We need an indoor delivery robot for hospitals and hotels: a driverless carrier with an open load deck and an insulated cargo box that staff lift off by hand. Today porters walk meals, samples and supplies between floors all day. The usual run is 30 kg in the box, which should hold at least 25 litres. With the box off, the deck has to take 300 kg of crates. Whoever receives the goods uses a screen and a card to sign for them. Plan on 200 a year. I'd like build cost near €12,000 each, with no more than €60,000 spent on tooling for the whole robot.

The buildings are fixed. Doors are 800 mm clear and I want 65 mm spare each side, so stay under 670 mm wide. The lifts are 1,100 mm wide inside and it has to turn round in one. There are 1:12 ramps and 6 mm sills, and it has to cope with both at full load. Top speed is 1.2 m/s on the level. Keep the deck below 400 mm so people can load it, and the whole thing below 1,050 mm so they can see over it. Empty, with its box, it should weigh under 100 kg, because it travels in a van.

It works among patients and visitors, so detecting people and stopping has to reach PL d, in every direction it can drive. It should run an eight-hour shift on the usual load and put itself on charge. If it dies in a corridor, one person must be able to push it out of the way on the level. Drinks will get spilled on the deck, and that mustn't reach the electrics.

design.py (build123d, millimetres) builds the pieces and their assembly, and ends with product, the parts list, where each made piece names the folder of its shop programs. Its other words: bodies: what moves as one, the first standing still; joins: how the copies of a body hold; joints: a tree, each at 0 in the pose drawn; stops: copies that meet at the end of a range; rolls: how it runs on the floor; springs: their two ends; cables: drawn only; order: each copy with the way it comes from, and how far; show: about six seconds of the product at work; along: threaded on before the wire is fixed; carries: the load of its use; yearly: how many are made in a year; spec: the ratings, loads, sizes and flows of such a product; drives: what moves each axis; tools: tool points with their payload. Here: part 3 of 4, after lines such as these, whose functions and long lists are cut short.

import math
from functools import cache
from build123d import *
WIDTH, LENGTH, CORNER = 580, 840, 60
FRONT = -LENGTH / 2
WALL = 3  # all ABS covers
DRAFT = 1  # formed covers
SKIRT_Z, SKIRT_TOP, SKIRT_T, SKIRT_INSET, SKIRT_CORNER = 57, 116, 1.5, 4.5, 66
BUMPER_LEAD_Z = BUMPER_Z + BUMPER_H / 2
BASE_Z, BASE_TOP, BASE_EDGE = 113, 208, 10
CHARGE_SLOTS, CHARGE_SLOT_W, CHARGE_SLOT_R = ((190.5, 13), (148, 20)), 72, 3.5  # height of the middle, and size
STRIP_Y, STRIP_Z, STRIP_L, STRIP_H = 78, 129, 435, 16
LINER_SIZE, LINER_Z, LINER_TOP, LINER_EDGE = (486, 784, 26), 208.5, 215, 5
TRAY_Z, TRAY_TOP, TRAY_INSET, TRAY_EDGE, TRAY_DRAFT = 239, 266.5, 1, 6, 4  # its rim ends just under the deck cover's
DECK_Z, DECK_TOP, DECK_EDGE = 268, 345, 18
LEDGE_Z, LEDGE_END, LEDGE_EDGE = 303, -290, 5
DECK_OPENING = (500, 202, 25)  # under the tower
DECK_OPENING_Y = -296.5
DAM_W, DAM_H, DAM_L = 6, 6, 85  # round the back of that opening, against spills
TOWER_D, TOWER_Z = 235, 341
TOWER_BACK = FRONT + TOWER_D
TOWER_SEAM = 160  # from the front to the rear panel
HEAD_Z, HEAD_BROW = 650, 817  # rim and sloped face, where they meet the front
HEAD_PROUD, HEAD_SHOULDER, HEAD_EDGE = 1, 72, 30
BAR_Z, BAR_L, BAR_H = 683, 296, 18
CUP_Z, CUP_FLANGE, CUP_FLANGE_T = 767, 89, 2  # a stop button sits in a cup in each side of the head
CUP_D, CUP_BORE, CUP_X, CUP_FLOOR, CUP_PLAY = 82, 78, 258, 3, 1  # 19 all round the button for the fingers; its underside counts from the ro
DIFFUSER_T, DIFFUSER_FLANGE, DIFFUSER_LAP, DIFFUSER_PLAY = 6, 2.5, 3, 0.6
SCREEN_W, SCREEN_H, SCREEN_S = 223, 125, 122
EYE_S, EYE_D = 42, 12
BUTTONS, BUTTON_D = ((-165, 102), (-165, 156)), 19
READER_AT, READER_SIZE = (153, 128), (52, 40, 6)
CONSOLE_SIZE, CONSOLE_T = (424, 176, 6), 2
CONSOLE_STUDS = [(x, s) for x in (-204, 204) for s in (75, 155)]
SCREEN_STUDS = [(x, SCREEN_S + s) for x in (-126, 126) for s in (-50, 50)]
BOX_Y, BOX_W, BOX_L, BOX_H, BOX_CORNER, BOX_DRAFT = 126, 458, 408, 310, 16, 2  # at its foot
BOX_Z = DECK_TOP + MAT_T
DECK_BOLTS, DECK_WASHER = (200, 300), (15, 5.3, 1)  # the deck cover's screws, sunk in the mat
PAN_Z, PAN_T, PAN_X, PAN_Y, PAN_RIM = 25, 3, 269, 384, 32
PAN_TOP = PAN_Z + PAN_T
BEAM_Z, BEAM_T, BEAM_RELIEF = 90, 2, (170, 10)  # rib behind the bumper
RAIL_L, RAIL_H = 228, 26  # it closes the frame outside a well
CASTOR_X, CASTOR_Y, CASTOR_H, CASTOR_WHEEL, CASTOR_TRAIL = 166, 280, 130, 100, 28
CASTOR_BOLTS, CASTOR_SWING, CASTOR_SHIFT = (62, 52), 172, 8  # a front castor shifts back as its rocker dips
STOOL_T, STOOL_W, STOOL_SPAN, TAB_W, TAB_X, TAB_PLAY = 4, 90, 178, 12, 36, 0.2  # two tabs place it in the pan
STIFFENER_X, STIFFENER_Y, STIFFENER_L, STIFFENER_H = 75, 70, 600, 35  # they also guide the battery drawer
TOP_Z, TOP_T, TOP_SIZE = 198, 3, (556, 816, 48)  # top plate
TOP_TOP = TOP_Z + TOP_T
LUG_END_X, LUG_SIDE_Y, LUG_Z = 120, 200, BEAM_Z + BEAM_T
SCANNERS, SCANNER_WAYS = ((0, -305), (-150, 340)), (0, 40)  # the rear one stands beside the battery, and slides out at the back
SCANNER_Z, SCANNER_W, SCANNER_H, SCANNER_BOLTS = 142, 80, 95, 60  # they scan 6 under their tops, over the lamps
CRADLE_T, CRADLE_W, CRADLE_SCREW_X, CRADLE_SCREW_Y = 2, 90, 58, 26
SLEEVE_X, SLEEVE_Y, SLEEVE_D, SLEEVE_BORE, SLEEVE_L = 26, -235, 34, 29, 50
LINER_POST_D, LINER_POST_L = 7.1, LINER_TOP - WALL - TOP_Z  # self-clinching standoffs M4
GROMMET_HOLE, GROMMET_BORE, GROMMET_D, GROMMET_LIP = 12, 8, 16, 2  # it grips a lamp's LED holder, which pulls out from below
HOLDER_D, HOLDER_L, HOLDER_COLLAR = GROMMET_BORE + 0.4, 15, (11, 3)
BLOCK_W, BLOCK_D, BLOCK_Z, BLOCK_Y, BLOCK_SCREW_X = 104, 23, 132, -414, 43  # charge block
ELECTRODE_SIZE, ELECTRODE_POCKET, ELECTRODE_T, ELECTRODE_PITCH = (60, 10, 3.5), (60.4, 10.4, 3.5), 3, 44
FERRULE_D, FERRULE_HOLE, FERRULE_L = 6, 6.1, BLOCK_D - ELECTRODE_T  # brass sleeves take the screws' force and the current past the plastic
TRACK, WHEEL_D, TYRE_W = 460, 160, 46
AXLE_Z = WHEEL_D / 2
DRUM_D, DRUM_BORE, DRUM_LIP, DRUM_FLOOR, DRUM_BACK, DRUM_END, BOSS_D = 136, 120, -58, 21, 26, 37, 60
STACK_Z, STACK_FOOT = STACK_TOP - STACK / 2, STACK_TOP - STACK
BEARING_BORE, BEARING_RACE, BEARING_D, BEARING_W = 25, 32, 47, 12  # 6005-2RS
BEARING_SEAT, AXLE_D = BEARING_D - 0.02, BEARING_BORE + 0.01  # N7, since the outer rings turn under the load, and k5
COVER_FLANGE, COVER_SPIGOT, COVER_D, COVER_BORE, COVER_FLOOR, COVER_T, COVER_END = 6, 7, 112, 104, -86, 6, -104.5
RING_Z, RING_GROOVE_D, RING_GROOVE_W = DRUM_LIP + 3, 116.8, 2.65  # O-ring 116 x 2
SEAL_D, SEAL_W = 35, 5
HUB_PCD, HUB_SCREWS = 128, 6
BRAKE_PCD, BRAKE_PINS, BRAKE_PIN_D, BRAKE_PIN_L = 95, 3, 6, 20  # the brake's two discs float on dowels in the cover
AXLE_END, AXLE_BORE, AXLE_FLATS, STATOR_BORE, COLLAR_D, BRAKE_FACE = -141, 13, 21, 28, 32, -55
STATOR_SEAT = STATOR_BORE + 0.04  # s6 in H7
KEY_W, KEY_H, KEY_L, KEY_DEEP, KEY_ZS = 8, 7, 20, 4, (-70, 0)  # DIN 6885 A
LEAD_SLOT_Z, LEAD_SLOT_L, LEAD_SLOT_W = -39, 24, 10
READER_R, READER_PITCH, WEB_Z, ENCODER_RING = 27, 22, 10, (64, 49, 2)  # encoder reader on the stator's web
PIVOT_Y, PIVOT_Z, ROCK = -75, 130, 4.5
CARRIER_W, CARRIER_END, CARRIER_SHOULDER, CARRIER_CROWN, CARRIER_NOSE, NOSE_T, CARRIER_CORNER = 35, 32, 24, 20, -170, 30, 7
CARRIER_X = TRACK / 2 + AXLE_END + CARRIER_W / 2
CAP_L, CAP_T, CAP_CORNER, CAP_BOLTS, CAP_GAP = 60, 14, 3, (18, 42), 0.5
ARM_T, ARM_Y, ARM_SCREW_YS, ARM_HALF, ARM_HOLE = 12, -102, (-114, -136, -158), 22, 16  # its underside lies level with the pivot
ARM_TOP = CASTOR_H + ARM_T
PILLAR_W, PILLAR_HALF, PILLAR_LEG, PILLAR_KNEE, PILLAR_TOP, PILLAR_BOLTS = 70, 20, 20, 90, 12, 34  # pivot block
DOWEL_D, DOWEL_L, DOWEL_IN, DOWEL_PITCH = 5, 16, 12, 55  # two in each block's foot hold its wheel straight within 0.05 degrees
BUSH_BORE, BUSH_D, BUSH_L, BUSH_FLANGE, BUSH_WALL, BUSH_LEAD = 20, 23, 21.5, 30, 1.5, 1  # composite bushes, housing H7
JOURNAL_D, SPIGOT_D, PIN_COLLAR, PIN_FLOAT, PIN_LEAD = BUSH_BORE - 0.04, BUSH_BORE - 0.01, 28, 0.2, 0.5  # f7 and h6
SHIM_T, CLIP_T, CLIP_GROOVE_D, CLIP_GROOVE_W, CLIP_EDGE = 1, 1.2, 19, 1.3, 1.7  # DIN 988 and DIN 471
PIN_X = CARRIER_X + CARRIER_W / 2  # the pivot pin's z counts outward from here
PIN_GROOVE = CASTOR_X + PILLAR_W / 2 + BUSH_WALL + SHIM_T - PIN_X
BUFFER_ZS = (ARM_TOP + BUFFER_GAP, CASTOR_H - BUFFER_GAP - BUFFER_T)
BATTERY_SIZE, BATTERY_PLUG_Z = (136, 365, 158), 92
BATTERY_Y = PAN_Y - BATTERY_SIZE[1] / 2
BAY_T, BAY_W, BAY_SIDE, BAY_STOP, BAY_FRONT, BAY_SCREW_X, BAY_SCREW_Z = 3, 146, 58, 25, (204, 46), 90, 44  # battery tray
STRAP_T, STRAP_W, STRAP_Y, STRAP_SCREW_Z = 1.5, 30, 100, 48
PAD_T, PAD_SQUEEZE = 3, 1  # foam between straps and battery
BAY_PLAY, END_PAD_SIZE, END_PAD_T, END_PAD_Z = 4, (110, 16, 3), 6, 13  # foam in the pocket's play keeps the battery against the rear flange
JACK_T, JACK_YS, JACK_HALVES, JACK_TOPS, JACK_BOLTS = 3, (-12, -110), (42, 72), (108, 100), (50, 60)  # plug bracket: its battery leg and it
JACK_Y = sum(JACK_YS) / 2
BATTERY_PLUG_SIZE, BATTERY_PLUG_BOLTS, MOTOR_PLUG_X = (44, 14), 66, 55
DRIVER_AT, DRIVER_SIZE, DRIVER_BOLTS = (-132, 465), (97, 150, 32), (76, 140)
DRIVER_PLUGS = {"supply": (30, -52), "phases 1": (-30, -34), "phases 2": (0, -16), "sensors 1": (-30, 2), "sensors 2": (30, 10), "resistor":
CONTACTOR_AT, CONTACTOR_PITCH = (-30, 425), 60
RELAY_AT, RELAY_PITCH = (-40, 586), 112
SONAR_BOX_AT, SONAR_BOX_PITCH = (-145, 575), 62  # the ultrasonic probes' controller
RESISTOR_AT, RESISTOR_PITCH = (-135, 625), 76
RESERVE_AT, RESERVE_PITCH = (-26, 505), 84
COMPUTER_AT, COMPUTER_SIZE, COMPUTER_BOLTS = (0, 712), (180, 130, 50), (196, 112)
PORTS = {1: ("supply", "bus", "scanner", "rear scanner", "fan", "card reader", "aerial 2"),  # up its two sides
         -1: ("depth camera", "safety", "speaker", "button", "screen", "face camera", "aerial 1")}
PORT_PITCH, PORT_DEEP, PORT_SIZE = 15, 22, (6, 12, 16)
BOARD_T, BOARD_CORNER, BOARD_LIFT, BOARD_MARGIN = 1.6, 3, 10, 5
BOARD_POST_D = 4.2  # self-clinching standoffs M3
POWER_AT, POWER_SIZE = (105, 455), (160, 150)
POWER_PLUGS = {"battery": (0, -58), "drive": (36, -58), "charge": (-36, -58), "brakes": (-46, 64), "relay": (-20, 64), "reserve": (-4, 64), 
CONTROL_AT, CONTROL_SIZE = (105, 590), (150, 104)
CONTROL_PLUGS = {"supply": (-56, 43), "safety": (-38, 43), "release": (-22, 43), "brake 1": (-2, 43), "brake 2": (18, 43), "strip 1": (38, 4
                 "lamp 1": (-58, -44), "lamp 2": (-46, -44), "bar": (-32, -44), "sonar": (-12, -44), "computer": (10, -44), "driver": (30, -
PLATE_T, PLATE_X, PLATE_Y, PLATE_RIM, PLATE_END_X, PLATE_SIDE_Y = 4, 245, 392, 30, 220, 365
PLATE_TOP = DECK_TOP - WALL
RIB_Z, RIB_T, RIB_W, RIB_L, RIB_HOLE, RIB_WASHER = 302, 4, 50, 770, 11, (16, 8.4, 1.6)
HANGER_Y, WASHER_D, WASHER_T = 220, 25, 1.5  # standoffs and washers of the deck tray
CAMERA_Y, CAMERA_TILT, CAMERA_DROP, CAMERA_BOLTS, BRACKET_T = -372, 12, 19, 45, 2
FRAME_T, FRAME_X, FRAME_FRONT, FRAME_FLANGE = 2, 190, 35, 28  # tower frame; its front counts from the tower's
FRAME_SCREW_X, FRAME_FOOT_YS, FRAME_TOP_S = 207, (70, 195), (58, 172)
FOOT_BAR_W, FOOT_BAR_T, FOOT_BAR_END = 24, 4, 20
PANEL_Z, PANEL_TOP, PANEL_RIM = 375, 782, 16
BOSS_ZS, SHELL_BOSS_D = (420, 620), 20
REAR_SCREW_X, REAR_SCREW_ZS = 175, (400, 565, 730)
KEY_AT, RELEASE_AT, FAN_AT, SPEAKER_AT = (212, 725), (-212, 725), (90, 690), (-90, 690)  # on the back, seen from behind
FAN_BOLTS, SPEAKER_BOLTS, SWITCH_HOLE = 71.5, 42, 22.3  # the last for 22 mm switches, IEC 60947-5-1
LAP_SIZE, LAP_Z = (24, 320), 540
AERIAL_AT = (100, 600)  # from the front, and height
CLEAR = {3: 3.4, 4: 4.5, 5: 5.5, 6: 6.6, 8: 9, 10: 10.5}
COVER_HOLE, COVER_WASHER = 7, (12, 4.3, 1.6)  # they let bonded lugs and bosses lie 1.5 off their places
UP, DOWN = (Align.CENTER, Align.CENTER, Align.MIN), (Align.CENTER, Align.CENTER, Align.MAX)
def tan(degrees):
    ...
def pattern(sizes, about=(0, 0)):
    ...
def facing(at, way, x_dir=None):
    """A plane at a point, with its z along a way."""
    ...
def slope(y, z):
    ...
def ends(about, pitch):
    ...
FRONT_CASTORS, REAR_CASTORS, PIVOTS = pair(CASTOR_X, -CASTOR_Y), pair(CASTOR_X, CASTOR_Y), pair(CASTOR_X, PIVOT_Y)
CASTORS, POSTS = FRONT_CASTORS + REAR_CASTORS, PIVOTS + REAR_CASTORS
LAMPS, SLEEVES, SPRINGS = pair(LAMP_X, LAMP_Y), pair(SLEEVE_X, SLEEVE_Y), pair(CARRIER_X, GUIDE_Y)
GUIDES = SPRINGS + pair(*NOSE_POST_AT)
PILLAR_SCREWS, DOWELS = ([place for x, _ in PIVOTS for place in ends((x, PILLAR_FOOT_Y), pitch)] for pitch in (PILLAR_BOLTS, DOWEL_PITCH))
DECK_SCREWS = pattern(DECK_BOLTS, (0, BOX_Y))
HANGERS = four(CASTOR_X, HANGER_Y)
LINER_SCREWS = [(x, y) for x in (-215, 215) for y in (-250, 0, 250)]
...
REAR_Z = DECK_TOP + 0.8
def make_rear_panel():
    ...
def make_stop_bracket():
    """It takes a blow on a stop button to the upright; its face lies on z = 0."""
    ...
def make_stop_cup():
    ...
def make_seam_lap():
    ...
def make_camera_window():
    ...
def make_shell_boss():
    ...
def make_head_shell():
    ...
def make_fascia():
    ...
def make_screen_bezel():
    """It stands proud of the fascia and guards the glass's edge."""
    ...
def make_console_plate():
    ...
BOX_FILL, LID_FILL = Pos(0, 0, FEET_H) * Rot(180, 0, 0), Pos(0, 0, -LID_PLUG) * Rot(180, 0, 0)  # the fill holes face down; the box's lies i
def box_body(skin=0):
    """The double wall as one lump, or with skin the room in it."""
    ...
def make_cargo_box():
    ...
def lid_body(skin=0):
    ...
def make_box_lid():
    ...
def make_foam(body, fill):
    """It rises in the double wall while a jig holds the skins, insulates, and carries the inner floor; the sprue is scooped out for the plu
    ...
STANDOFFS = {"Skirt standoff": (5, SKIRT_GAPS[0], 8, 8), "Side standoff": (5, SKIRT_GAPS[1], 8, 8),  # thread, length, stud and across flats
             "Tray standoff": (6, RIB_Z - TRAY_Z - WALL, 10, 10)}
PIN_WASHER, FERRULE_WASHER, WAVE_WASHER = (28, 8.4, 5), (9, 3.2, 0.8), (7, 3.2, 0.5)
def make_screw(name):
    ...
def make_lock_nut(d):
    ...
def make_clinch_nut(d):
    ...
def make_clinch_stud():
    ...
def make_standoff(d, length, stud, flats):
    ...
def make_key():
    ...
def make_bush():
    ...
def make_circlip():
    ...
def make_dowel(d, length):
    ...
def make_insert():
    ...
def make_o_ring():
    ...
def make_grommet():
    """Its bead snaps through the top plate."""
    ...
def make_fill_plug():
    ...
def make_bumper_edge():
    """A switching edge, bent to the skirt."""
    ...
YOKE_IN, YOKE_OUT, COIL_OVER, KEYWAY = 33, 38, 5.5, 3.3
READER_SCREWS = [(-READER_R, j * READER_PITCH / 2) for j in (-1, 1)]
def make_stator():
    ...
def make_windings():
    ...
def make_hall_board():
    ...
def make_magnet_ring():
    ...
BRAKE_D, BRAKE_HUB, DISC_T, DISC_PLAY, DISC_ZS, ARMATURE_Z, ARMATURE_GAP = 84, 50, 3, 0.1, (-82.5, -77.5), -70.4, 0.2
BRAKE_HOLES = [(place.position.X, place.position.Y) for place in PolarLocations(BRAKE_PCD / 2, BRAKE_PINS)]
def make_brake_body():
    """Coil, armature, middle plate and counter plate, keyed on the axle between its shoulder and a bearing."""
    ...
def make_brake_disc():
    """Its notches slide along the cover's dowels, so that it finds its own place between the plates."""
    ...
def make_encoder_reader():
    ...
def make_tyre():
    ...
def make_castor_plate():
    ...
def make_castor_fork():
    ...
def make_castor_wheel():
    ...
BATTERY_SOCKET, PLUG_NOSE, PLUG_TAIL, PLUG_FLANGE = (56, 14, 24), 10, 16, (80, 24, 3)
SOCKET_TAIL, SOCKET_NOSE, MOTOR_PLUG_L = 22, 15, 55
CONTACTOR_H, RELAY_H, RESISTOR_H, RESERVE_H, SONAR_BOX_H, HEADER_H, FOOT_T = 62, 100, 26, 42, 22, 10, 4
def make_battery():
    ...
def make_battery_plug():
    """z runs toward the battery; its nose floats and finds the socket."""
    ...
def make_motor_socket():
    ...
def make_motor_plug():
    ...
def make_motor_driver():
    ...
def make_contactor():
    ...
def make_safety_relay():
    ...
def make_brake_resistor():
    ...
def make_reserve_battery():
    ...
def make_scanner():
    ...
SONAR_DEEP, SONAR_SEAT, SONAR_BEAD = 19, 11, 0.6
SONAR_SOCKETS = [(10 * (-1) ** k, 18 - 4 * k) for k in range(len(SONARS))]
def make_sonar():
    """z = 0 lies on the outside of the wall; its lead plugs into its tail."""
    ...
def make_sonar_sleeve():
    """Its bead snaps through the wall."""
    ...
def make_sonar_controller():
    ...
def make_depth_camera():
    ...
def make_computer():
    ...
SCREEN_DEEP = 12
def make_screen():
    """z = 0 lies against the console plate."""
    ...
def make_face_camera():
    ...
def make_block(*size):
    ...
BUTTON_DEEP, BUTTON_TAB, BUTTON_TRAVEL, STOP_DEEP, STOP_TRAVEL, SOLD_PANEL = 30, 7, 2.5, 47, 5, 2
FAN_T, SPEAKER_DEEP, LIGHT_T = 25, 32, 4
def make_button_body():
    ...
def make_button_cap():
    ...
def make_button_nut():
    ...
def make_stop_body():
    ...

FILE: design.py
def make_stop_head():
    with BuildPart() as head:
        with Locations((0, 0, 39)):
            Cylinder(20, 19, align=DOWN)
        fillet(head.edges().group_by(Axis.Z)[-1], 9.5)
        fillet(head.edges().group_by(Axis.Z)[0], 1.5)
        with Locations((0, 0, 10.2)):
            Cylinder(9.02, 26, align=UP)
        with BuildSketch(Plane.XY.offset(39)):  # arrows that show the way to turn
            for angle in (0, 120, 240):
                SlotArc(CenterArc((0, 0), 7.6, angle, 60), 1.4)
            with PolarLocations(7.6, 3):
                RegularPolygon(2.8, 3, rotation=30)
        extrude(amount=-0.7, mode=Mode.SUBTRACT)
    return head.part


def make_panel_nut():
    with BuildPart() as nut:
        with BuildSketch(Plane.XY.offset(-SOLD_PANEL)):
            Circle(14.5)
            with PolarLocations(14.5, 12):
                Circle(1.45, mode=Mode.SUBTRACT)
            Circle(11, mode=Mode.SUBTRACT)
        extrude(amount=-6)
    return nut.part


def make_stop_contacts():
    with BuildPart() as contacts:
        with BuildSketch(Plane.XY.offset(-13)):
            RectangleRounded(29.5, 29.5, 2)
        extrude(amount=-6)
        with Locations((0, 0, -STOP_DEEP)):
            with GridLocations(10, 0, 2, 1):
                Box(9.7, 38, STOP_DEEP - 19, align=UP)
            with GridLocations(10, 38, 2, 2), Locations((0, 0, 8)):
                Box(4.5, 12, 4.5, mode=Mode.SUBTRACT)  # the wire goes in at the block's end
            with GridLocations(10, 28, 2, 2):
                Cylinder(3.25, 6, mode=Mode.SUBTRACT)
                with Locations((0, 0, 2.2)):
                    Cylinder(2.75, 2.4)  # terminal screw
                with Locations((0, 0, 1)):
                    Box(5.5, 1, 1.6, mode=Mode.SUBTRACT)
    return contacts.part


def make_key_switch():
    with BuildPart() as switch:
        revolve(turned((0, -STOP_DEEP), (20, -STOP_DEEP), (20, -13), (22, -13), (22, 0), (29.5, 0), (29.5, 9), (26, 12), (0, 12)), Axis.Z)
        with Locations((0, 0, 12)):
            Box(2.5, 10, 8, align=DOWN, mode=Mode.SUBTRACT)
    return switch.part


def make_fan_frame():
    with BuildPart() as frame:
        with BuildSketch():
            RectangleRounded(80, 80, 4)
            Circle(38.2, mode=Mode.SUBTRACT)
            with Locations(*pattern((FAN_BOLTS, FAN_BOLTS))):
                Circle(4.3 / 2, mode=Mode.SUBTRACT)
        extrude(amount=FAN_T)
        with BuildSketch():
            Circle(17.5)
            with PolarLocations(28, 4):
                Rectangle(22, 3)
        extrude(amount=3)
    return frame.part


def make_fan_rotor():
    with BuildPart() as rotor:
        with Locations((0, 0, 3)):
            Cylinder(17.5, FAN_T - 4, align=UP)
        with Locations((0, 0, 14)), PolarLocations(25.5, 7):
            Box(21, 20, 1.2, rotation=(45, 0, 0))
    return rotor.part


def make_speaker():
    with BuildPart() as speaker:
        with BuildSketch():
            RectangleRounded(52, 52, 5)
            with Locations(*pattern((SPEAKER_BOLTS, SPEAKER_BOLTS))):
                Circle(CLEAR[3] / 2, mode=Mode.SUBTRACT)
        extrude(amount=2)
        revolve(turned((0, 1), (47, 1), (28, 18), (40, 18), (40, SPEAKER_DEEP), (0, SPEAKER_DEEP)), Axis.Z)
        revolve(turned((0, 0), (44, 0), (16, 11), (0, 8)), Axis.Z, mode=Mode.SUBTRACT)
    return speaker.part


def make_led():
    """A 5 mm LED on a tubular holder, whose collar ends on z = 0."""
    collar, high = HOLDER_COLLAR
    with BuildPart() as led:
        revolve(turned((0, -high), (collar, -high), (collar, 0), (HOLDER_D, 0), (HOLDER_D, HOLDER_L - 1), (HOLDER_D - 2, HOLDER_L), (0, HOLDER_L)), Axis.Z)
        with Locations((0, 0, HOLDER_L)):
            Cylinder(2.5, 8.6, align=UP)
        fillet(led.edges().sort_by(Axis.Z)[-1], 2.4)
    return led.part


# ---- Where things lie

def at(places, z, turn=Location()):
    return [Pos(*place[:2], z) * turn for place in places]


FLIP = Rot(180, 0, 0)
SIDES = ((1, "left"), (-1, "right"))  # the robot's own left lies at +x
HUBS = [facing((i * TRACK / 2, 0, AXLE_Z), (i, 0, 0), (0, 0, 1)).location for i, _ in SIDES]
RAILS = [facing((i * PAN_X, 0, PAN_Z + PAN_RIM - RAIL_H / 2), (i, 0, 0)).location for i, _ in SIDES]
CARRIERS = [Pos(i * CARRIER_X, 0, AXLE_Z) for i, _ in SIDES]
PINS = [facing((i * PIN_X, PIVOT_Y, PIVOT_Z), (i, 0, 0), (0, -i, 0)).location for i, _ in SIDES]
BUSHES = [facing((x + i * way * PILLAR_W / 2, y, PIVOT_Z), (i * way, 0, 0)).location for (i, _), (x, y) in zip(SIDES, PIVOTS) for way in (-1, 1)]
BEARINGS = [hub * Pos(0, 0, z) for hub in HUBS for z in (DRUM_FLOOR, COVER_FLOOR - BEARING_W)]
BAY = Pos(0, BATTERY_Y, PAN_TOP + BAY_T)
BOX, LID = Pos(0, BOX_Y, BOX_Z), Pos(0, BOX_Y, BOX_Z + BOX_H)
BATTERY_PLUG = facing((0, JACK_YS[0], BATTERY_PLUG_Z), (0, 1, 0)).location
MOTOR_PLUGS = [facing((i * MOTOR_PLUG_X, JACK_YS[1] + JACK_T, AXLE_Z), (0, 1, 0)).location for i, _ in SIDES]
BLOCK = facing((0, BLOCK_Y, BLOCK_Z), (0, -1, 0)).location
ELECTRODES = [BLOCK * Pos(0, z - BLOCK_Z) for z, _ in CHARGE_SLOTS]
ELECTRODE_SCREWS = [place * Pos(i * ELECTRODE_PITCH / 2, 0) for place in ELECTRODES for i in (-1, 1)]
STRIPS = [facing((i * (WIDTH / 2 - WALL - (STRIP_Z - BASE_Z) * tan(DRAFT)), STRIP_Y, STRIP_Z), (i, 0, tan(DRAFT)), (0, i, 0)).location for i, _ in SIDES]
BAR = facing((0, FRONT - HEAD_PROUD + WALL + (BAR_Z - HEAD_Z) * tan(DRAFT), BAR_Z), (0, -1, tan(DRAFT))).location
SKIRTS = [Rot(0, 0, turn) * Pos(0, -SKIRT_L, 0) for turn in (0, 180)]
BRACKET = Pos(0, CAMERA_Y, PLATE_TOP)
CAMERA = BRACKET * camera_seat().location
PANEL = facing((0, FRONT + FRAME_FRONT, 0), (0, 1, 0), (-1, 0, 0)).location  # seen from behind; y is the height
BOSSES = [PANEL * Pos(x, z, -FRAME_T) for x in (FRAME_SCREW_X, -FRAME_SCREW_X) for z in BOSS_ZS]
CUPS = [facing((i * CUP_X, FRONT + TOWER_D / 2, CUP_Z), (i, 0, 0), (0, i, 0)).location for i, _ in SIDES]
STOP_SEATS = [cup * Pos(0, 0, CUP_FLOOR) for cup in CUPS]
BACK = facing((0, TOWER_BACK, 0), (0, 1, 0), (-1, 0, 0)).location

REAR_SCREWS = [BACK * Pos(x, z) for x in (-REAR_SCREW_X, REAR_SCREW_X) for z in REAR_SCREW_ZS]
FACE = slope(FRONT, HEAD_BROW).location
CONSOLE = FACE * Pos(0, 0, -WALL - CONSOLE_T)
INSIDE = [facing((i * (WIDTH / 2 - WALL), FRONT, 0), (-i, 0, 0), (0, 1, 0)) for i, _ in SIDES]  # the tower's side walls


def on_panel(places, z, turn=Location()):
    return [PANEL * place for place in at(places, z, turn)]


# Screws take medium threadlocker, which also seals the hub screws; those that touch plastic have a nylon patch or a lock nut.
SCREWS = {  # name: size and places
    "Spacer screw": ("ISO7380 M8x20", at(REAR_CASTORS, CASTOR_H, FLIP)),
    "Castor screw": ("ISO7380 M8x12", [place for castor in REAR_CASTORS for place in at(pattern(CASTOR_BOLTS, castor), CASTOR_H + STOOL_T)]),
    "Front castor screw": ("ISO4762 M8x20", [place for castor in FRONT_CASTORS for place in at(pattern(CASTOR_BOLTS, castor), ARM_TOP)]),
    "Arm screw": ("ISO4762 M8x30", [Pos(i * CARRIER_X, y, ARM_TOP) for i, _ in SIDES for y in ARM_SCREW_YS]),
    "Pin screw": ("ISO4762 M8x20", [pin * Pos(0, 0, -CARRIER_W - PIN_WASHER[2]) * FLIP for pin in PINS]),
    "Pivot screw": ("ISO7380 M8x20", at(PILLAR_SCREWS, PAN_Z, FLIP)),
    "Hub screw": ("ISO4762 M4x16", [hub * place * Pos(0, 0, DRUM_LIP - COVER_FLANGE) * FLIP for hub in HUBS for place in PolarLocations(HUB_PCD / 2, HUB_SCREWS)]),
    "Reader screw": ("ISO7380 M3x6", [hub * place for hub in HUBS for place in at(READER_SCREWS, WEB_Z + 2)]),
    "Cap screw": ("ISO4762 M6x30", [carrier * place for carrier in CARRIERS for place in at(pattern(CAP_BOLTS), -AXLE_FLATS / 2 - CAP_T, FLIP)]),
    "Guide screw": ("ISO7380 M6x16", at(GUIDES, PAN_Z, FLIP) + at(GUIDES, TOP_TOP)),
    "Plug bracket screw": ("ISO7380 M4x6", at(JACK_SCREWS, PAN_TOP + JACK_T)),
    "Plug screw": ("ISO7380 M4x12", [BATTERY_PLUG * place for place in at(ends((0, 0), BATTERY_PLUG_BOLTS), PLUG_FLANGE[2])]),
    "Unit screw": ("ISO7380 M4x10", on_panel(UNIT_SCREWS, FOOT_T)),
    "Board screw": ("ISO7380 M3x6", on_panel(BOARD_POSTS, BOARD_LIFT + BOARD_T)),
    "Strap screw": ("ISO7380 M3x5", [BAY * facing((i * (BAY_W / 2 + STRAP_T), j * STRAP_Y, STRAP_SCREW_Z), (i, 0, 0)).location for i in (-1, 1) for j in (-1, 1)]),
    "Battery screw": ("ISO7380 M5x10", [seat.offset(BAY_T).location for seat in BAY_SEATS]),
    "Scanner screw": ("ISO7380 M4x8", [place for scanner in SCANNERS for place in at(pattern((SCANNER_BOLTS, SCANNER_BOLTS), scanner), SCANNER_Z - CRADLE_T, FLIP)]),
    "Cradle screw": ("ISO7380 M4x8", at(CRADLE_SCREWS, TOP_Z - CRADLE_T, FLIP)),
    "Electrode screw": ("ISO10642 M3x30", ELECTRODE_SCREWS),
    "Block screw": ("ISO7380 M4x16", at(BLOCK_SCREWS, TOP_TOP)),
    "Liner screw": ("ISO7380 M4x8", at(LINER_SCREWS, LINER_TOP)),
    "Camera screw": ("ISO7380 M3x6", [CAMERA * Pos(i * CAMERA_BOLTS / 2, 0, -BRACKET_T) * FLIP for i in (-1, 1)]),
    "Bracket screw": ("ISO7380 M4x10", at(BRACKET_SCREWS, PLATE_TOP + BRACKET_T)),
    "Tray screw": ("ISO7380 M6x12", at(HANGERS, TRAY_Z - WASHER_T, FLIP)),
    "Post screw": ("ISO4762 M8x20", at(POSTS, RIB_Z + RIB_T + RIB_WASHER[2])),
    "Deck screw": ("ISO7380 M5x12", at(DECK_SCREWS, DECK_TOP + DECK_WASHER[2])),
    "Frame screw": ("ISO4762 M6x16", at(FRAME_FEET, PLATE_TOP + FRAME_T + FOOT_BAR_T)),
    "Computer screw": ("ISO7380 M4x8", on_panel(pattern(COMPUTER_BOLTS, COMPUTER_AT), 2)),
    "Boss screw": ("ISO7380 M4x12", [boss * Pos(0, 0, 2 * FRAME_T + COVER_WASHER[2]) for boss in BOSSES]),
    "Fan screw": ("ISO7380 M4x35", [BACK * place for place in at(pattern((FAN_BOLTS, FAN_BOLTS), FAN_AT), 0)]),
    "Speaker screw": ("ISO7380 M3x10", [BACK * place for place in at(pattern((SPEAKER_BOLTS, SPEAKER_BOLTS), SPEAKER_AT), 0)]),
    "Panel screw": ("ISO7380 M4x8", REAR_SCREWS),
    "Skirt screw": ("ISO7380 M5x10", [seat.offset(SKIRT_GAPS[k % 2] + SKIRT_T).location for k, seat in enumerate(SKIRT_SEATS)]),
    "Shell screw": ("ISO7380 M4x10", at(LUGS, BEAM_Z - COVER_WASHER[2], FLIP)),
}


def screws(name):
    size, places = SCREWS[name]
    return copies(make_screw(size), places)


def copies(piece, places):
    return [place * piece for place in places]


if __name__ == "__main__":
    clinch_m4, clinch_m5, nut_m3, nut_m4, panel_nut = make_clinch_nut(4), make_clinch_nut(5), make_lock_nut(3), make_lock_nut(4), make_panel_nut()
    assembly = Compound(children=[
        Pos(0, 0, PAN_Z) * make_base_pan(),  # Base pan-1
        *copies(clinch_m5, [seat.offset(-PAN_T).location * FLIP for seat in SKIRT_SEATS]),  # Skirt nut
        *copies(clinch_m5, [seat.offset(-PAN_T).location * FLIP for seat in BAY_SEATS]),  # Battery nut
        *copies(make_castor_stool(), at(REAR_CASTORS, PAN_TOP)),  # Castor stool
        *copies(make_stiffener(), [Plane.YZ.location * Pos(STIFFENER_Y, PAN_TOP, i * STIFFENER_X - PAN_T / 2) for i, _ in SIDES]),  # Stiffener
        *copies(make_side_rail(), RAILS),  # Side rail
        *copies(make_spacer(), at(REAR_CASTORS, CASTOR_H + STOOL_T)),  # Spacer
        *screws("Spacer screw"),  # Spacer screw
        *copies(make_castor_plate(), at(CASTORS, CASTOR_H)),  # Castor plate
        *copies(make_castor_fork(), at(CASTORS, CASTOR_H)),  # Castor fork
        *copies(make_castor_wheel(), [Pos(x, y + CASTOR_TRAIL, CASTOR_WHEEL / 2) * Rot(0, 90, 0) for x, y in CASTORS]),  # Castor wheel
        *screws("Castor screw"),  # Castor screw

        *copies(make_axle(), HUBS),  # Axle
        *copies(make_key(), [hub * facing((d / 2 - KEY_DEEP, 0, z), (1, 0, 0), (0, 0, 1)).location for hub in HUBS for z, d in zip(KEY_ZS, (AXLE_D, STATOR_SEAT))]),  # Key
        *copies(make_stator(), HUBS),  # Stator
        *copies(make_windings(), HUBS),  # Windings
        *copies(make_hall_board(), [hub * Pos(0, 0, STACK_FOOT) for hub in HUBS]),  # Hall board
        *copies(make_magnet_ring(), HUBS),  # Magnet ring
        *copies(make_encoder_reader(), [hub * Pos(-READER_R, 0, WEB_Z) for hub in HUBS]),  # Encoder reader
        *copies(make_ring(*ENCODER_RING), [hub * Pos(0, 0, DRUM_FLOOR - ENCODER_RING[2]) for hub in HUBS]),  # Encoder ring
        *screws("Reader screw"),  # Reader screw
        *copies(make_brake_body(), HUBS),  # Brake body
        *copies(make_brake_disc(), [hub * Pos(0, 0, z) for hub in HUBS for z in DISC_ZS]),  # Brake disc
        *copies(make_ring(BEARING_RACE, BEARING_BORE, BEARING_W), BEARINGS),  # Bearing inner ring
        *copies(make_ring(BEARING_D, BEARING_RACE + 0.1, BEARING_W), BEARINGS),  # Bearing outer ring
        *copies(make_wheel_drum(), HUBS),  # Wheel drum
        *copies(make_wheel_cover(), HUBS),  # Wheel cover
        *copies(make_o_ring(), [hub * Pos(0, 0, RING_Z) for hub in HUBS]),  # Cover ring
        *copies(make_ring(SEAL_D, BEARING_BORE, SEAL_W), [hub * Pos(0, 0, COVER_END) for hub in HUBS]),  # Shaft seal
        *screws("Hub screw"),  # Hub screw
        *copies(make_dowel(BRAKE_PIN_D, BRAKE_PIN_L), [hub * place for hub in HUBS for place in at(BRAKE_HOLES, COVER_FLOOR - COVER_T)]),  # Brake pin
        *copies(make_tyre(), HUBS),  # Tyre
        *copies(make_wheel_carrier(), CARRIERS),  # Wheel carrier
        *copies(make_axle_cap(), [carrier * Pos(0, 0, -AXLE_FLATS / 2 - CAP_T) for carrier in CARRIERS]),  # Axle cap
        *screws("Cap screw"),  # Cap screw
        *copies(make_rocker_arm(), [Pos(i * CARRIER_X, 0, CASTOR_H + ARM_T / 2) * Rot(0, 90 - 90 * i, 0) for i, _ in SIDES]),  # Rocker arm
        *screws("Arm screw"),  # Arm screw
        *screws("Front castor screw"),  # Front castor screw
        *copies(make_pivot_pin(), PINS),  # Pivot pin
        *copies(make_ring(*PIN_WASHER), [pin * Pos(0, 0, -CARRIER_W) * FLIP for pin in PINS]),  # Pin washer
        *screws("Pin screw"),  # Pin screw
        *copies(make_pivot_block(), at(PIVOTS, PIVOT_Z)),  # Pivot block
        *copies(make_bush(), BUSHES),  # Bush
        *copies(make_dowel(DOWEL_D, DOWEL_L), at(DOWELS, PAN_TOP + DOWEL_IN - DOWEL_L)),  # Pivot dowel
        *copies(make_ring(PIN_COLLAR, BUSH_BORE, SHIM_T), [pin * Pos(0, 0, PIN_GROOVE - SHIM_T) for pin in PINS]),  # Pin shim
        *copies(make_circlip(), [pin * Pos(0, 0, PIN_GROOVE + CLIP_GROOVE_W - CLIP_T) for pin in PINS]),  # Pin circlip
        *screws("Pivot screw"),  # Pivot screw
        *copies(make_guide_post(), at(GUIDES, PAN_TOP)),  # Guide post
        *copies(make_buffer(), [place for z in BUFFER_ZS for place in at(SPRINGS, z)]),  # Buffer
        *copies(make_spring(), at(SPRINGS, ARM_TOP)),  # Spring
        *copies(make_spring_seat(), at(SPRINGS, TOP_Z)),  # Spring seat
        *screws("Guide screw"),  # Guide screw

        Pos(0, JACK_Y, PAN_TOP) * make_plug_bracket(),  # Plug bracket-1
        *screws("Plug bracket screw"),  # Plug bracket screw
        BATTERY_PLUG * make_battery_plug(),  # Battery plug-1
        *screws("Plug screw"),  # Plug screw
        *copies(nut_m4, [place * Pos(0, 0, -PLUG_FLANGE[2] - JACK_T) * FLIP for place in SCREWS["Plug screw"][1]]),  # Plug nut
        *copies(make_motor_socket(), MOTOR_PLUGS),  # Motor socket
        *copies(panel_nut, [place * Pos(0, 0, SOLD_PANEL - JACK_T) for place in MOTOR_PLUGS]),  # Motor socket nut
        *copies(make_motor_plug(), MOTOR_PLUGS),  # Motor plug
        BAY * make_battery_tray(),  # Battery tray-1
        BAY * facing((0, -BATTERY_SIZE[1] / 2 - BAY_PLAY, END_PAD_Z), (0, 1, 0)).location * make_end_pad(),  # End pad-1
        BAY * make_battery(),  # Battery-1
        *copies(make_battery_pad(), [BAY * Pos(0, j * STRAP_Y, BATTERY_SIZE[2] - PAD_SQUEEZE) for j in (-1, 1)]),  # Battery pad
        *copies(make_battery_strap(), [BAY * Pos(0, j * STRAP_Y) for j in (-1, 1)]),  # Battery strap
        *screws("Strap screw"),  # Strap screw
        *screws("Battery screw"),  # Battery screw

        Pos(0, 0, TOP_Z) * make_top_plate(),  # Top plate-1
        *copies(make_scanner_cradle(), at(SCANNERS, SCANNER_Z)),  # Scanner cradle
        *copies(clinch_m4, at(CRADLE_SCREWS, TOP_TOP)),  # Cradle nut
        *copies(make_scanner(), at(SCANNERS, SCANNER_Z)),  # Laser scanner
        *screws("Scanner screw"),  # Scanner screw
        *screws("Cradle screw"),  # Cradle screw
        BLOCK * make_charge_block(),  # Charge block-1
        *copies(make_electrode(), ELECTRODES),  # Electrode
        *screws("Electrode screw"),  # Electrode screw
        *copies(make_ring(FERRULE_D, 3.2, FERRULE_L), [place * Pos(0, 0, -BLOCK_D) for place in ELECTRODE_SCREWS]),  # Electrode sleeve
        *copies(make_ring(*FERRULE_WASHER), [place * Pos(0, 0, -BLOCK_D) * FLIP for place in ELECTRODE_SCREWS]),  # Electrode washer
        *copies(make_ring(*WAVE_WASHER), [place * Pos(0, 0, -BLOCK_D - FERRULE_WASHER[2]) * FLIP for place in ELECTRODE_SCREWS]),  # Electrode wave washer
        *copies(nut_m3, [place * Pos(0, 0, -BLOCK_D - FERRULE_WASHER[2] - WAVE_WASHER[2]) * FLIP for place in ELECTRODE_SCREWS]),  # Electrode nut
        *screws("Block screw"),  # Block screw
        *copies(make_harness_sleeve(), at(SLEEVES, TOP_TOP)),  # Harness sleeve
        *copies(make_grommet(), at(LAMPS, TOP_TOP)),  # Grommet
        *copies(make_ring(LINER_POST_D, 4, LINER_POST_L), at(LINER_SCREWS, TOP_Z)),  # Liner standoff
        Pos(0, 0, LINER_Z) * make_gap_liner(),  # Gap liner-1
        *copies(make_corner_lamp(), at(LAMPS, LINER_TOP)),  # Corner lamp
        *copies(make_led(), at(LAMPS, TOP_Z - GROMMET_LIP)),  # Lamp LED
        *screws("Liner screw"),  # Liner screw

        *copies(make_deck_post(), at(POSTS, TOP_TOP)),  # Deck post
        Pos(0, 0, PLATE_TOP) * make_deck_plate(),  # Deck plate-1
        *copies(make_deck_rib(), [Pos(i * CASTOR_X, 0, RIB_Z) for i, _ in SIDES]),  # Deck rib
        *copies(make_clinch_nut(6), at(FRAME_FEET, PLATE_TOP - PLATE_T, FLIP)),  # Frame nut
        *copies(clinch_m5, at(DECK_SCREWS, PLATE_TOP - PLATE_T, FLIP)),  # Deck nut
        *copies(clinch_m4, at(BRACKET_SCREWS, PLATE_TOP - PLATE_T, FLIP)),  # Bracket nut
        *copies(make_clinch_nut(6), at(HANGERS, RIB_Z + RIB_T)),  # Tray nut
        BRACKET * make_camera_bracket(),  # Camera bracket-1
        CAMERA * make_depth_camera(),  # Depth camera-1
        *screws("Camera screw"),  # Camera screw
        *screws("Bracket screw"),  # Bracket screw
        *copies(make_standoff(*STANDOFFS["Tray standoff"]), at(HANGERS, RIB_Z, FLIP)),  # Tray standoff
        TRAY_PLACE * make_deck_tray(),  # Deck tray-1
        *copies(make_sonar(), SONARS),  # Ultrasonic sensor
        *copies(make_sonar_sleeve(), SONARS),  # Sensor sleeve
        *copies(make_ring(WASHER_D, 6.4, WASHER_T), at(HANGERS, TRAY_Z, FLIP)),  # Tray washer
        *screws("Tray screw"),  # Tray screw
        *copies(make_ring(*RIB_WASHER), at(POSTS, RIB_Z + RIB_T)),  # Post washer
        *screws("Post screw"),  # Post screw
        Pos(0, 0, DECK_Z) * make_deck_cover(),  # Deck cover-1
        Pos(0, DECK_OPENING_Y + DECK_OPENING[1] / 2 + DAM_W, DECK_TOP) * Rot(0, 0, 180) * make_deck_dam(),  # Deck dam-1
        Pos(0, BOX_Y, DECK_TOP) * make_deck_mat(),  # Deck mat-1
        *copies(make_ring(*DECK_WASHER), at(DECK_SCREWS, DECK_TOP)),  # Deck washer
        *screws("Deck screw"),  # Deck screw

        Pos(FRAME_X, FRONT, PLATE_TOP) * make_left_upright(),  # Left upright-1
        Pos(-FRAME_X, FRONT, PLATE_TOP) * make_right_upright(),  # Right upright-1
        PANEL * Pos(0, PANEL_Z) * make_tower_panel(),  # Tower panel-1
        *copies(make_stop_bracket(), CUPS),  # Stop bracket
        *copies(clinch_m4, on_panel(pattern(COMPUTER_BOLTS, COMPUTER_AT), -FRAME_T, FLIP)),  # Computer nut
        *copies(clinch_m4, on_panel(UNIT_SCREWS, -FRAME_T, FLIP)),  # Unit nut
        *copies(clinch_m4, [place * Pos(0, 0, -WALL - FRAME_T) * FLIP for place in REAR_SCREWS]),  # Panel nut
        PANEL * Pos(*COMPUTER_AT) * make_computer(),  # Computer-1
        *screws("Computer screw"),  # Computer screw
        PANEL * Pos(*DRIVER_AT) * make_motor_driver(),  # Motor driver-1
        PANEL * Pos(*CONTACTOR_AT) * make_contactor(),  # Contactor-1
        PANEL * Pos(*RELAY_AT) * make_safety_relay(),  # Safety relay-1
        PANEL * Pos(*RESISTOR_AT) * make_brake_resistor(),  # Brake resistor-1
        PANEL * Pos(*RESERVE_AT) * make_reserve_battery(),  # Reserve battery-1
        PANEL * Pos(*SONAR_BOX_AT) * make_sonar_controller(),  # Ultrasonic controller-1
        *screws("Unit screw"),  # Unit screw
        *copies(make_ring(BOARD_POST_D, 3, FRAME_T + BOARD_LIFT), on_panel(BOARD_POSTS, -FRAME_T)),  # Board standoff
        PANEL * Pos(*POWER_AT, BOARD_LIFT) * make_power_board(),  # Power board-1
        PANEL * Pos(*CONTROL_AT, BOARD_LIFT) * make_controller_board(),  # Controller board-1
        *screws("Board screw"),  # Board screw
        *copies(make_foot_bar(), [Pos(i * FRAME_SCREW_X, FRONT + sum(FRAME_FOOT_YS) / 2, PLATE_TOP + FRAME_T) for i, _ in SIDES]),  # Foot bar
        *screws("Frame screw"),  # Frame screw
        Pos(0, FRONT, TOWER_Z) * make_tower_shell(),  # Tower shell-1
        Pos(0, FRONT + WALL, LEDGE_Z + 0.6) * make_camera_window(),  # Camera window-1
        *copies(make_shell_boss(), BOSSES),  # Shell boss
        *copies(make_insert(), BOSSES),  # Boss insert
        *copies(make_seam_lap(), [Pos(0, TOWER_SEAM, LAP_Z) * wall.location for wall in INSIDE]),  # Seam lap
        *copies(make_block(20, 100, 2), [Pos(0, *AERIAL_AT) * wall.location * FLIP for wall in INSIDE]),  # Aerial
        *copies(make_ring(*COVER_WASHER), [boss * Pos(0, 0, 2 * FRAME_T) for boss in BOSSES]),  # Boss washer
        *screws("Boss screw"),  # Boss screw

        Pos(0, FRONT, HEAD_Z) * make_head_shell(),  # Head shell-1
        CONSOLE * make_console_plate(),  # Console plate-1
        *copies(make_clinch_stud(), [CONSOLE * place for place in at(CONSOLE_STUDS + SCREEN_STUDS, CONSOLE_T, FLIP)]),  # Console stud
        FACE * Pos(0, 0, -WALL) * make_fascia(),  # Fascia-1
        CONSOLE * Pos(0, SCREEN_S, CONSOLE_T) * make_screen_bezel(),  # Screen bezel-1
        CONSOLE * Pos(0, SCREEN_S) * make_screen(),  # Touchscreen-1
        *copies(nut_m4, [CONSOLE * place for place in at(CONSOLE_STUDS, -FRAME_T, FLIP) + at(SCREEN_STUDS, -2, FLIP)]),  # Console nut
        CONSOLE * Pos(0, EYE_S) * make_face_camera(),  # Face camera-1
        CONSOLE * Pos(*READER_AT, CONSOLE_T) * make_block(*READER_SIZE),  # Card reader-1
        *copies(make_button_body(), [FACE * place for place in at(BUTTONS, 0)]),  # Push button
        *copies(make_button_cap(), [FACE * place for place in at(BUTTONS, 0)]),  # Button cap
        *copies(make_button_nut(), [CONSOLE * place for place in at(BUTTONS, SOLD_PANEL)]),  # Button nut
        BAR * make_head_diffuser(),  # Head diffuser-1
        BAR * Pos(0, 0, -DIFFUSER_FLANGE) * make_block(BAR_L - 6, 12, LIGHT_T),  # Head light-1
        *copies(make_stop_cup(), CUPS),  # Stop cup
        *copies(make_stop_body(), STOP_SEATS),  # Stop button
        *copies(make_stop_head(), STOP_SEATS),  # Stop button head
        *copies(panel_nut, [cup * Pos(0, 0, SOLD_PANEL - FRAME_T) for cup in CUPS]),  # Stop button nut
        *copies(make_stop_contacts(), STOP_SEATS),  # Stop button contacts

        Pos(0, TOWER_BACK, REAR_Z) * Rot(0, 0, 180) * make_rear_panel(),  # Rear panel-1
        BACK * Pos(*KEY_AT) * make_key_switch(),  # Key switch-1
        BACK * Pos(*KEY_AT, SOLD_PANEL - WALL) * panel_nut,  # Key switch nut-1
        BACK * Pos(*RELEASE_AT) * make_key_switch(),  # Release switch-1
        BACK * Pos(*RELEASE_AT, SOLD_PANEL - WALL) * panel_nut,  # Release switch nut-1
        BACK * Pos(*FAN_AT, -WALL) * FLIP * make_fan_frame(),  # Fan frame-1
        BACK * Pos(*FAN_AT, -WALL) * FLIP * make_fan_rotor(),  # Fan rotor-1
        *screws("Fan screw"),  # Fan screw
        *copies(nut_m4, [place * Pos(0, 0, -WALL - FAN_T) * FLIP for place in SCREWS["Fan screw"][1]]),  # Fan nut
        BACK * Pos(*SPEAKER_AT, -WALL) * FLIP * make_speaker(),  # Speaker-1
        *screws("Speaker screw"),  # Speaker screw
        *copies(nut_m3, [place * Pos(0, 0, -WALL - 2) * FLIP for place in SCREWS["Speaker screw"][1]]),  # Speaker nut
        *screws("Panel screw"),  # Panel screw

        *copies(make_standoff(*STANDOFFS["Skirt standoff"]), [seat.location for seat in SKIRT_SEATS[::2]]),  # Skirt standoff
        *copies(make_standoff(*STANDOFFS["Side standoff"]), [seat.location for seat in SKIRT_SEATS[1::2]]),  # Side standoff
        *copies(make_skirt(), [place * Pos(0, 0, SKIRT_Z) for place in SKIRTS]),  # Skirt
        *copies(make_skirt_rib(), [place * Pos(0, 0, BEAM_Z) for place in SKIRTS]),  # Skirt rib
        *copies(make_bumper_edge(), [place * Pos(0, 0, BUMPER_LEAD_Z) for place in SKIRTS]),  # Bumper edge
        *screws("Skirt screw"),  # Skirt screw
        Pos(0, 0, BASE_Z) * make_front_shell(),  # Front shell-1
        Pos(0, 0, BASE_Z) * make_rear_shell(),  # Rear shell-1
        *copies(make_shell_lug(), [Pos(x, y, LUG_Z) * Rot(0, 0, turn) * Rot(90, 0, 0) for x, y, turn in LUGS]),  # Shell lug
        *copies(make_insert(), at(LUGS, LUG_Z, FLIP)),  # Lug insert
        *copies(make_side_diffuser(), STRIPS),  # Side diffuser

        *copies(make_block(STRIP_L - 6, 12, LIGHT_T), [place * Pos(0, 0, -DIFFUSER_FLANGE) for place in STRIPS]),  # Side light
        *copies(make_ring(*COVER_WASHER), at(LUGS, BEAM_Z, FLIP)),  # Shell washer
        *screws("Shell screw"),  # Shell screw

        BOX * make_cargo_box(),  # Cargo box-1
        BOX * make_foam(box_body, BOX_FILL),  # Box foam-1
        LID * make_box_lid(),  # Box lid-1
        LID * make_foam(lid_body, LID_FILL),  # Lid foam-1
        *copies(make_fill_plug(), [BOX * BOX_FILL, LID * LID_FILL]),  # Fill plug
    ])


# ---- Harness

def run(body, d, *corners):
    """Points and directions along straight runs, whose corners are bent to a little over three diameters."""
    points = [Vector(corner) for corner in corners]
    ways = [(b - a).normalized() for a, b in zip(points, points[1:])]
    marks = [(points[0], ways[0])]
    for point, a, b in zip(points[1:], ways, ways[1:]):
        back = 3.3 * d * tan(a.get_angle(b) / 2)
        marks += [(point - a * back, a), (point + b * back, b)]
    return [[body, [round(v, 2) for v in point], [round(v, 3) for v in way]] for point, way in marks + [(points[-1], ways[-1])]]


def cable(d, colour, *corners):
    return {"d": d, "finish": f"{colour} rubber", "through": run("frame", d, *corners)}


def twin(d, apart, *corners):
    """A red and a black lead, side by side."""
    return [cable(d, colour, *(Vector(corner) + Vector(apart) * side / 2 for corner in corners)) for colour, side in (("red", 1), ("black", -1))]


def spot(place, *xyz):
    return (place * Pos(*xyz)).position


def terminal(unit, x, y, depth):
    """On the tower panel; its lead leaves toward the back."""
    return [spot(PANEL, unit[0] + x, unit[1] + y, depth)]


def port(side, k):
    """A socket in the computer's side, and the corner where its lead turns toward the back."""
    x, y = COMPUTER_SIZE[0] / 2 + PORT_SIZE[0], (k - (len(PORTS[side]) - 1) / 2) * PORT_PITCH
    return [point for reach in (x, x + 20 + 8 * k) for point in terminal(COMPUTER_AT, side * reach, y, PORT_DEEP)]


def pole(plug, side):
    """One of a power plug's two poles."""
    return [plug[0] + Vector(0, 0, 3.6 * side)]


POWER, CONTROL = ({name: terminal(unit, *place, BOARD_LIFT + BOARD_T) for name, place in plugs.items()} for unit, plugs in ((POWER_AT, POWER_PLUGS), (CONTROL_AT, CONTROL_PLUGS)))
DRIVER = {name: terminal(DRIVER_AT, *place, DRIVER_SIZE[2] + HEADER_H) for name, place in DRIVER_PLUGS.items()}
RELAY = {name: terminal(RELAY_AT, 12 * k - 42, j * (11 + 2.8 * k), RELAY_H) for j, names in (
    (-1, ("driver", "speed 1", "bumper 1", "coil", "scanner", "speed 2", "supply", "brake supply")),
    (1, ("stop 1", "computer", "release", "reset", "rear scanner", "bumper 2", "stop 2", "brakes"))) for k, name in enumerate(names)}
PORT = {name: port(side, k) for side, names in PORTS.items() for k, name in enumerate(names)}
STUDS = [terminal(CONTACTOR_AT, x, 0, CONTACTOR_H) for x in (12, -12)]
RESERVE = [terminal(RESERVE_AT, x, 26, RESERVE_H) for x in (24, -24)]
LANE = 118  # from the tower panel, behind its tallest unit
# Each lead's place in the left or the right harness sleeve: outward, and toward the back
RISERS = [{"phases": (8, 5), "sensors": (1, 10.5), "speed": (7.5, -2), "brake": (11.5, -2.5), "strip": (9, -7), "lamp": (5, -11),
           "plus": (-5, 9), "minus": (-10, 4), "charge plus": (-3, -11), "charge minus": (-9, -7), "bumper": (0, -3)},
          {"phases": (8, 5), "sensors": (1, 10.5), "speed": (7.5, -2), "brake": (11.5, -2.5), "strip": (9, -7), "lamp": (5, -11),
           "data": (-5, 9), "key": (-10, 4), "field": (-2, -2), "scan": (-8, -6), "rear field": (-0.5, 4.5), "rear scan": (-3, -10.5), "bumper": (4, -3)}]


def into(end, lane=LANE):
    """From so far behind the tower panel to a terminal."""
    return [Vector(end[-1].X, FRONT + FRAME_FRONT + lane, end[-1].Z), *end[::-1]]


def link(d, colour, start, end, lane):
    return cable(d, colour, *into(start, lane)[::-1], *into(end, lane))


def riser(k, lead, low, high):
    out, back = RISERS[k][lead]
    return [(SIDES[k][0] * (SLEEVE_X + out), SLEEVE_Y + back, z) for z in (low, high)]


def climb(k, lead, low, end):
    """Up through a harness sleeve to a terminal."""
    return [*riser(k, lead, low, end[-1].Z), *into(end)]


def motor_leads(k):
    """Out through the axle, in a free bend that takes up the rocking to the motor's plug; then from its socket up into the tower."""
    i, side = SIDES[k]
    leads = []
    for d, colour, x, y, inside in (*((2.6, "orange", 2.8 * n, -3, [(1 - YOKE_IN, LEAD_SLOT_Z + 4 * n)]) for n in (-1, 0, 1)),
                                    (4.5, "grey", 2.8, 1.8, [(-READER_R, WEB_Z), (-READER_R, LEAD_SLOT_Z + 6)]),
                                    (3.2, "red", -2.2, 1.8, [(-28, BRAKE_FACE), (-28, LEAD_SLOT_Z - 2)])):
        held = [spot(HUBS[k], r, y, along) for r, along in (*inside, (x, inside[-1][1]), (x, AXLE_END - 2))]
        plugged = [spot(MOTOR_PLUGS[k], y, -x, MOTOR_PLUG_L + lead_in) for lead_in in (14, 0)]
        leads.append({"d": d, "finish": f"{colour} rubber", "through": run(f"{side} carrier", d, *held) + run("frame", d, *plugged)})
    for d, colour, x, z, name, end in ((7, "orange", 0, -4, "phases", DRIVER[f"phases {k + 1}"]), (4.5, "grey", -3, 4, "sensors", DRIVER[f"sensors {k + 1}"]),
                                       (3.5, "grey", -6, -0.5, "speed", RELAY[f"speed {k + 1}"]), (3.2, "red", 3, 4, "brake", CONTROL[f"brake {k + 1}"])):
        leads.append(cable(d, colour, *(spot(MOTOR_PLUGS[k], i * x, -z, -SOCKET_TAIL - lead_out) for lead_out in (0, 20)), *climb(k, name, AXLE_Z + z, end)))
    return leads


def from_battery(x, z):
    """From the battery's plug, over the plug bracket."""
    return [spot(BATTERY_PLUG, x, 0, -PLUG_TAIL), spot(BATTERY_PLUG, x, 0, -PLUG_TAIL - 15), (x, JACK_YS[1] + 20, z)]


def from_switch(place, x, z):
    """From a switch on the rear panel, through the upright, into a loop that lets the panel be set aside."""
    i, y = -math.copysign(1, place[0]), TOWER_BACK - STOP_DEEP - 22 - x
    return [spot(BACK, place[0], place[1] + x, -STOP_DEEP), (-place[0], y, place[1] + x), (-place[0], y, 690 + x), (i * (178 + x), y, 690 + x),
            (i * (178 + x), TOWER_BACK - 16 + x, 560), (i * (178 + x), TOWER_BACK - 16 + x, 380 - x), (i * (145 - x), TOWER_BACK - 16 + x, 380 - x), (i * (145 - x), TOWER_BACK - 16 + x, z)]


def sonar_lead(k):
    """From a probe, in a bow that lets it be drawn out and unplugged, under the deck's ribs and up to its controller."""
    tail, bend = spot(SONARS[k], 0, 0, -SONAR_DEEP), spot(SONARS[k], 0, 0, -SONAR_DEEP - 14)
    end, x, y, z = terminal(SONAR_BOX_AT, *SONAR_SOCKETS[k], SONAR_BOX_H), 64 + 4 * k, -210, 266 + 3 * k
    inward = -math.copysign(1, tail.Y)
    bow = [(bend.X, bend.Y + inward * 30, z), (bend.X - math.copysign(90, bend.X), bend.Y + inward * 50, z), (x, bend.Y + inward * 90, z)]
    return cable(2.5, "grey", tail, bend, *bow, (x, y, z), (x, y, end[0].Z), *into(end))


def head_lead(d, x, s, deep, *rest):
    return cable(d, "black", spot(CONSOLE, x, s, -deep), spot(CONSOLE, x, s, -deep - 28), *rest)


# Supply rails; the three blade fuses are rated 80 V
#   48 V, 30 A peak, single cores of 4 mm2: battery (enabled by the key switch) > power board, fuse 30 A > contactor > motor driver, 2 x 6 A rated, 2 x 15 A peak;
#       the driver limits its own inrush, and its chopper burns in the brake resistor what a full battery refuses
#   48 V, 6 A: electrodes > power board, fuse 10 A and four Schottky diodes, which keep the electrodes dead off the dock > battery; a divider tells the controller board of the dock
#   24 V, 1.7 A: power board, fuse 5 A and converter > safety relay > both scanners, contactor coil, the driver's logic; > the reserve battery's charger; 1.2 A in all
#   24 V, 1.7 A: the same fuse and a second converter > safety relay's contacts > controller board > brakes, lifted in turn with 0.83 A, then held at half their voltage
#   24 V, 1.7 A: the same fuse and a third converter > controller board > lights, ultrasonic controller > its ten probes; 0.6 A in all
#   12 V, 3.3 A: the same fuse and a fourth converter > computer > screen, fan, speaker, and by USB cameras and card reader; 2.4 A, and 2.9 A while it speaks
# Each motor: phases (orange, 3 x 1.5 mm2) and Hall sensors with encoder (grey) from the motor driver; the encoder's two safe channels (grey, thinner) to the safety relay;
#   brake (red) from a switch on the controller board.
# Both stop buttons, both bumper edges, both scanners, both encoders and the release switch: inputs of the safety relay, whose outputs feed the driver's safe torque off,
#   the contactor's coil (with feedback) and the brakes. After a stop button or a bumper the upper console button resets it; after a field it restarts by itself, 2 s after
#   the field is clear. The release switch lifts the brakes from the reserve battery, past relay and microcontroller, so that a dead robot can be pushed.
# The computer asks the relay for a direction and a speed step. The relay switches both scanners to that step's fields through their yellow leads, and trips if the encoders
#   show more speed or another direction. Only the fields in the direction of travel count, so that the robot can back away from what stopped it; for a turn on the spot both
#   scanners watch the circle that it sweeps. Each field, from the bumper, holds the stop of 387 kg down a 1:12 ramp with brakes worn by a fifth (0.16 s, then 0.43 m/s2),
#   and 0.1 m more:
#       up to m/s   0.15   0.3   0.6    0.9   1.2      backward 0.3 m/s at most
#       field, m    0.15   0.3   0.65   1.2   2.0
#   For the last 0.15 m to the dock, a door or a lift's wall the field is muted and the relay allows 0.04 m/s: that stop takes 8 mm, and the bumper stands 9.5 proud.
# CAN links computer, controller board, motor driver and the battery's management board, which reports charge and current.
#   On the controller board, CAN and the ultrasonic controller's RS485 each pass a TVS array at their plugs.
# Sheathed cables carry both leads of their load; battery, drive, charger, lights, fan and speaker have a red and a black wire.
# Every lead ends in a keyed plug behind the rear panel, and those of bumpers and side lights have one more at their covers. The harness is tied to adhesive mounts
#   and potted in the axles' bores; ties, potting, small plugs and ring terminals are left out
CABLES = [
    cable(4.6, "red", *from_battery(15, 112), *climb(0, "plus", 112, pole(POWER["battery"], 1))),
    cable(4.6, "black", *from_battery(6, 112), *climb(0, "minus", 112, pole(POWER["battery"], -1))),
    link(4.6, "red", pole(POWER["drive"], 1), STUDS[0], 85), link(4.6, "red", STUDS[1], pole(DRIVER["supply"], 1), 85),
    link(4.6, "black", pole(POWER["drive"], -1), pole(DRIVER["supply"], -1), 75),
    link(5, "orange", DRIVER["resistor"], terminal(RESISTOR_AT, -22, 0, RESISTOR_H), 65),
    *(cable(3.5, colour, spot(place, i * (ELECTRODE_PITCH / 2 + 2.75), 0, -BLOCK_D - 2.5), (i * 38, BLOCK_Y + BLOCK_D + 2.5, z), (i * 38, -364, z), (i * 38, -364, low),
            *climb(0, name, low, pole(POWER["charge"], i)))
      for place, (z, _), colour, name, i, low in zip(ELECTRODES, CHARGE_SLOTS, ("red", "black"), ("charge plus", "charge minus"), (1, -1), (128, 120))),
    *motor_leads(0), *motor_leads(1),
    cable(4, "blue", *from_battery(-6, 112), *climb(1, "data", 112, CONTROL["battery"])),
    cable(3, "green", *from_battery(-15, 118), *riser(1, "key", 118, 500), *from_switch(KEY_AT, 0, 500)[::-1]),
    link(4, "black", POWER["control"], CONTROL["supply"], 45), link(4, "black", POWER["relay"], RELAY["supply"], 118), link(4, "black", POWER["brakes"], RELAY["brake supply"], 124),
    link(5, "black", POWER["tower"], PORT["supply"], 60), link(3, "black", POWER["reserve"], RESERVE[0], 60),
    link(4, "yellow", RELAY["brakes"], CONTROL["safety"], 118), link(4, "yellow", RELAY["coil"], terminal(CONTACTOR_AT, 0, 14, CONTACTOR_H - 10), 118),
    link(4, "yellow", RELAY["driver"], DRIVER["safety"], 118), link(3, "blue", CONTROL["driver"], DRIVER["bus"], 60), link(3, "blue", CONTROL["computer"], PORT["bus"], 70),
    link(3, "blue", RELAY["computer"], PORT["safety"], 124),
    *(cable(3, colour, *from_switch(RELEASE_AT, x, end[-1].Z), *into(end, lane))
      for colour, x, end, lane in (("red", -4, RESERVE[1], 130), ("yellow", 0, RELAY["release"], 130), ("red", 4, CONTROL["release"], 130))),
    *(cable(4, "yellow", spot(seat, 0, 0, -STOP_DEEP), spot(seat, 0, 0, -STOP_DEEP - 50), *into(RELAY[f"stop {k}"], 135)) for k, seat in enumerate(STOP_SEATS, 1)),
    *(cable(d, colour, (-SLEEVE_X - RISERS[1][name][0], SCANNERS[0][1] + SCANNER_W / 2, z), *climb(1, name, z, end))
      for d, colour, name, z, end in ((6, "yellow", "field", SCANNER_Z + 10, RELAY["scanner"]), (5, "blue", "scan", SCANNER_Z + 20, PORT["scanner"]))),
    *(cable(d, colour, *((SCANNERS[1][0] + x, SCANNERS[1][1] - SCANNER_W / 2 - ahead, z) for x, ahead in ((30, 0), (30, 50), (-10, 110), (55, 190), (55, 400))), *climb(1, name, z, end))
      for d, colour, name, z, end in ((6, "yellow", "rear field", SCANNER_Z + 18, RELAY["rear scanner"]), (5, "blue", "rear scan", SCANNER_Z + 27, PORT["rear scanner"]))),
    cable(2.5, "yellow", (0, -SKIRT_L, BUMPER_LEAD_Z), (0, -375, BUMPER_LEAD_Z), *climb(0, "bumper", BUMPER_LEAD_Z, RELAY["bumper 1"])),
    cable(2.5, "yellow", (0, SKIRT_L, BUMPER_LEAD_Z), (0, 398, BUMPER_LEAD_Z), (-88, 398, 180), (-88, 0, 180), *climb(1, "bumper", 180, RELAY["bumper 2"])),
    *(lead for k, (i, _) in enumerate(SIDES)
      for lead in twin(1.5, (1.6, 1.6, 1.6), *(spot(STRIPS[k], -i * (STRIP_L / 2 + lead_in), 0, -DIFFUSER_FLANGE - LIGHT_T / 2) for lead_in in (-3, 15)),
                       (i * 240, -155, 176), (i * 70, -155, 176), *riser(k, "strip", 176, CONTROL_AT[1] + 60), *into(CONTROL[f"strip {k + 1}"], 100))),
    *(lead for k, ((i, _), lamp) in enumerate(zip(SIDES, LAMPS))
      for lead in twin(1.2, (2.4, 0, 0), (*lamp, TOP_Z - GROMMET_LIP - HOLDER_COLLAR[1]), (*lamp, 186), (i * 90, -255, 186), *climb(k, "lamp", 186, CONTROL[f"lamp {k + 1}"]))),
    *twin(1.5, (1.6, 0, 0), spot(BAR, 15 - BAR_L / 2, 0, -DIFFUSER_FLANGE - LIGHT_T), (15 - BAR_L / 2, -340, BAR_Z), *into(CONTROL["bar"], 50)),
    *map(sonar_lead, range(len(SONARS))),
    cable(3, "grey", *into(CONTROL["sonar"], 70)[::-1], (95, FRONT + FRAME_FRONT + 70, CONTROL["sonar"][0].Z), *into(terminal(SONAR_BOX_AT, 20, -16, SONAR_BOX_H - 2), 70)),
    cable(3.5, "black", spot(CAMERA, 45, 0, 12), spot(CAMERA, 85, 0, 12), (85, -300, 320), (85, -300, 360), (116, -262, 440), *into(PORT["depth camera"], 123)),
    head_lead(5, 0, SCREEN_S, SCREEN_DEEP, *into(PORT["screen"], 80)), head_lead(3, 0, EYE_S, 8, (40, -320, 795), *into(PORT["face camera"], 65)),
    head_lead(3, *READER_AT, READER_SIZE[2] - CONSOLE_T, (0, -270, 800), *into(PORT["card reader"], 80)),
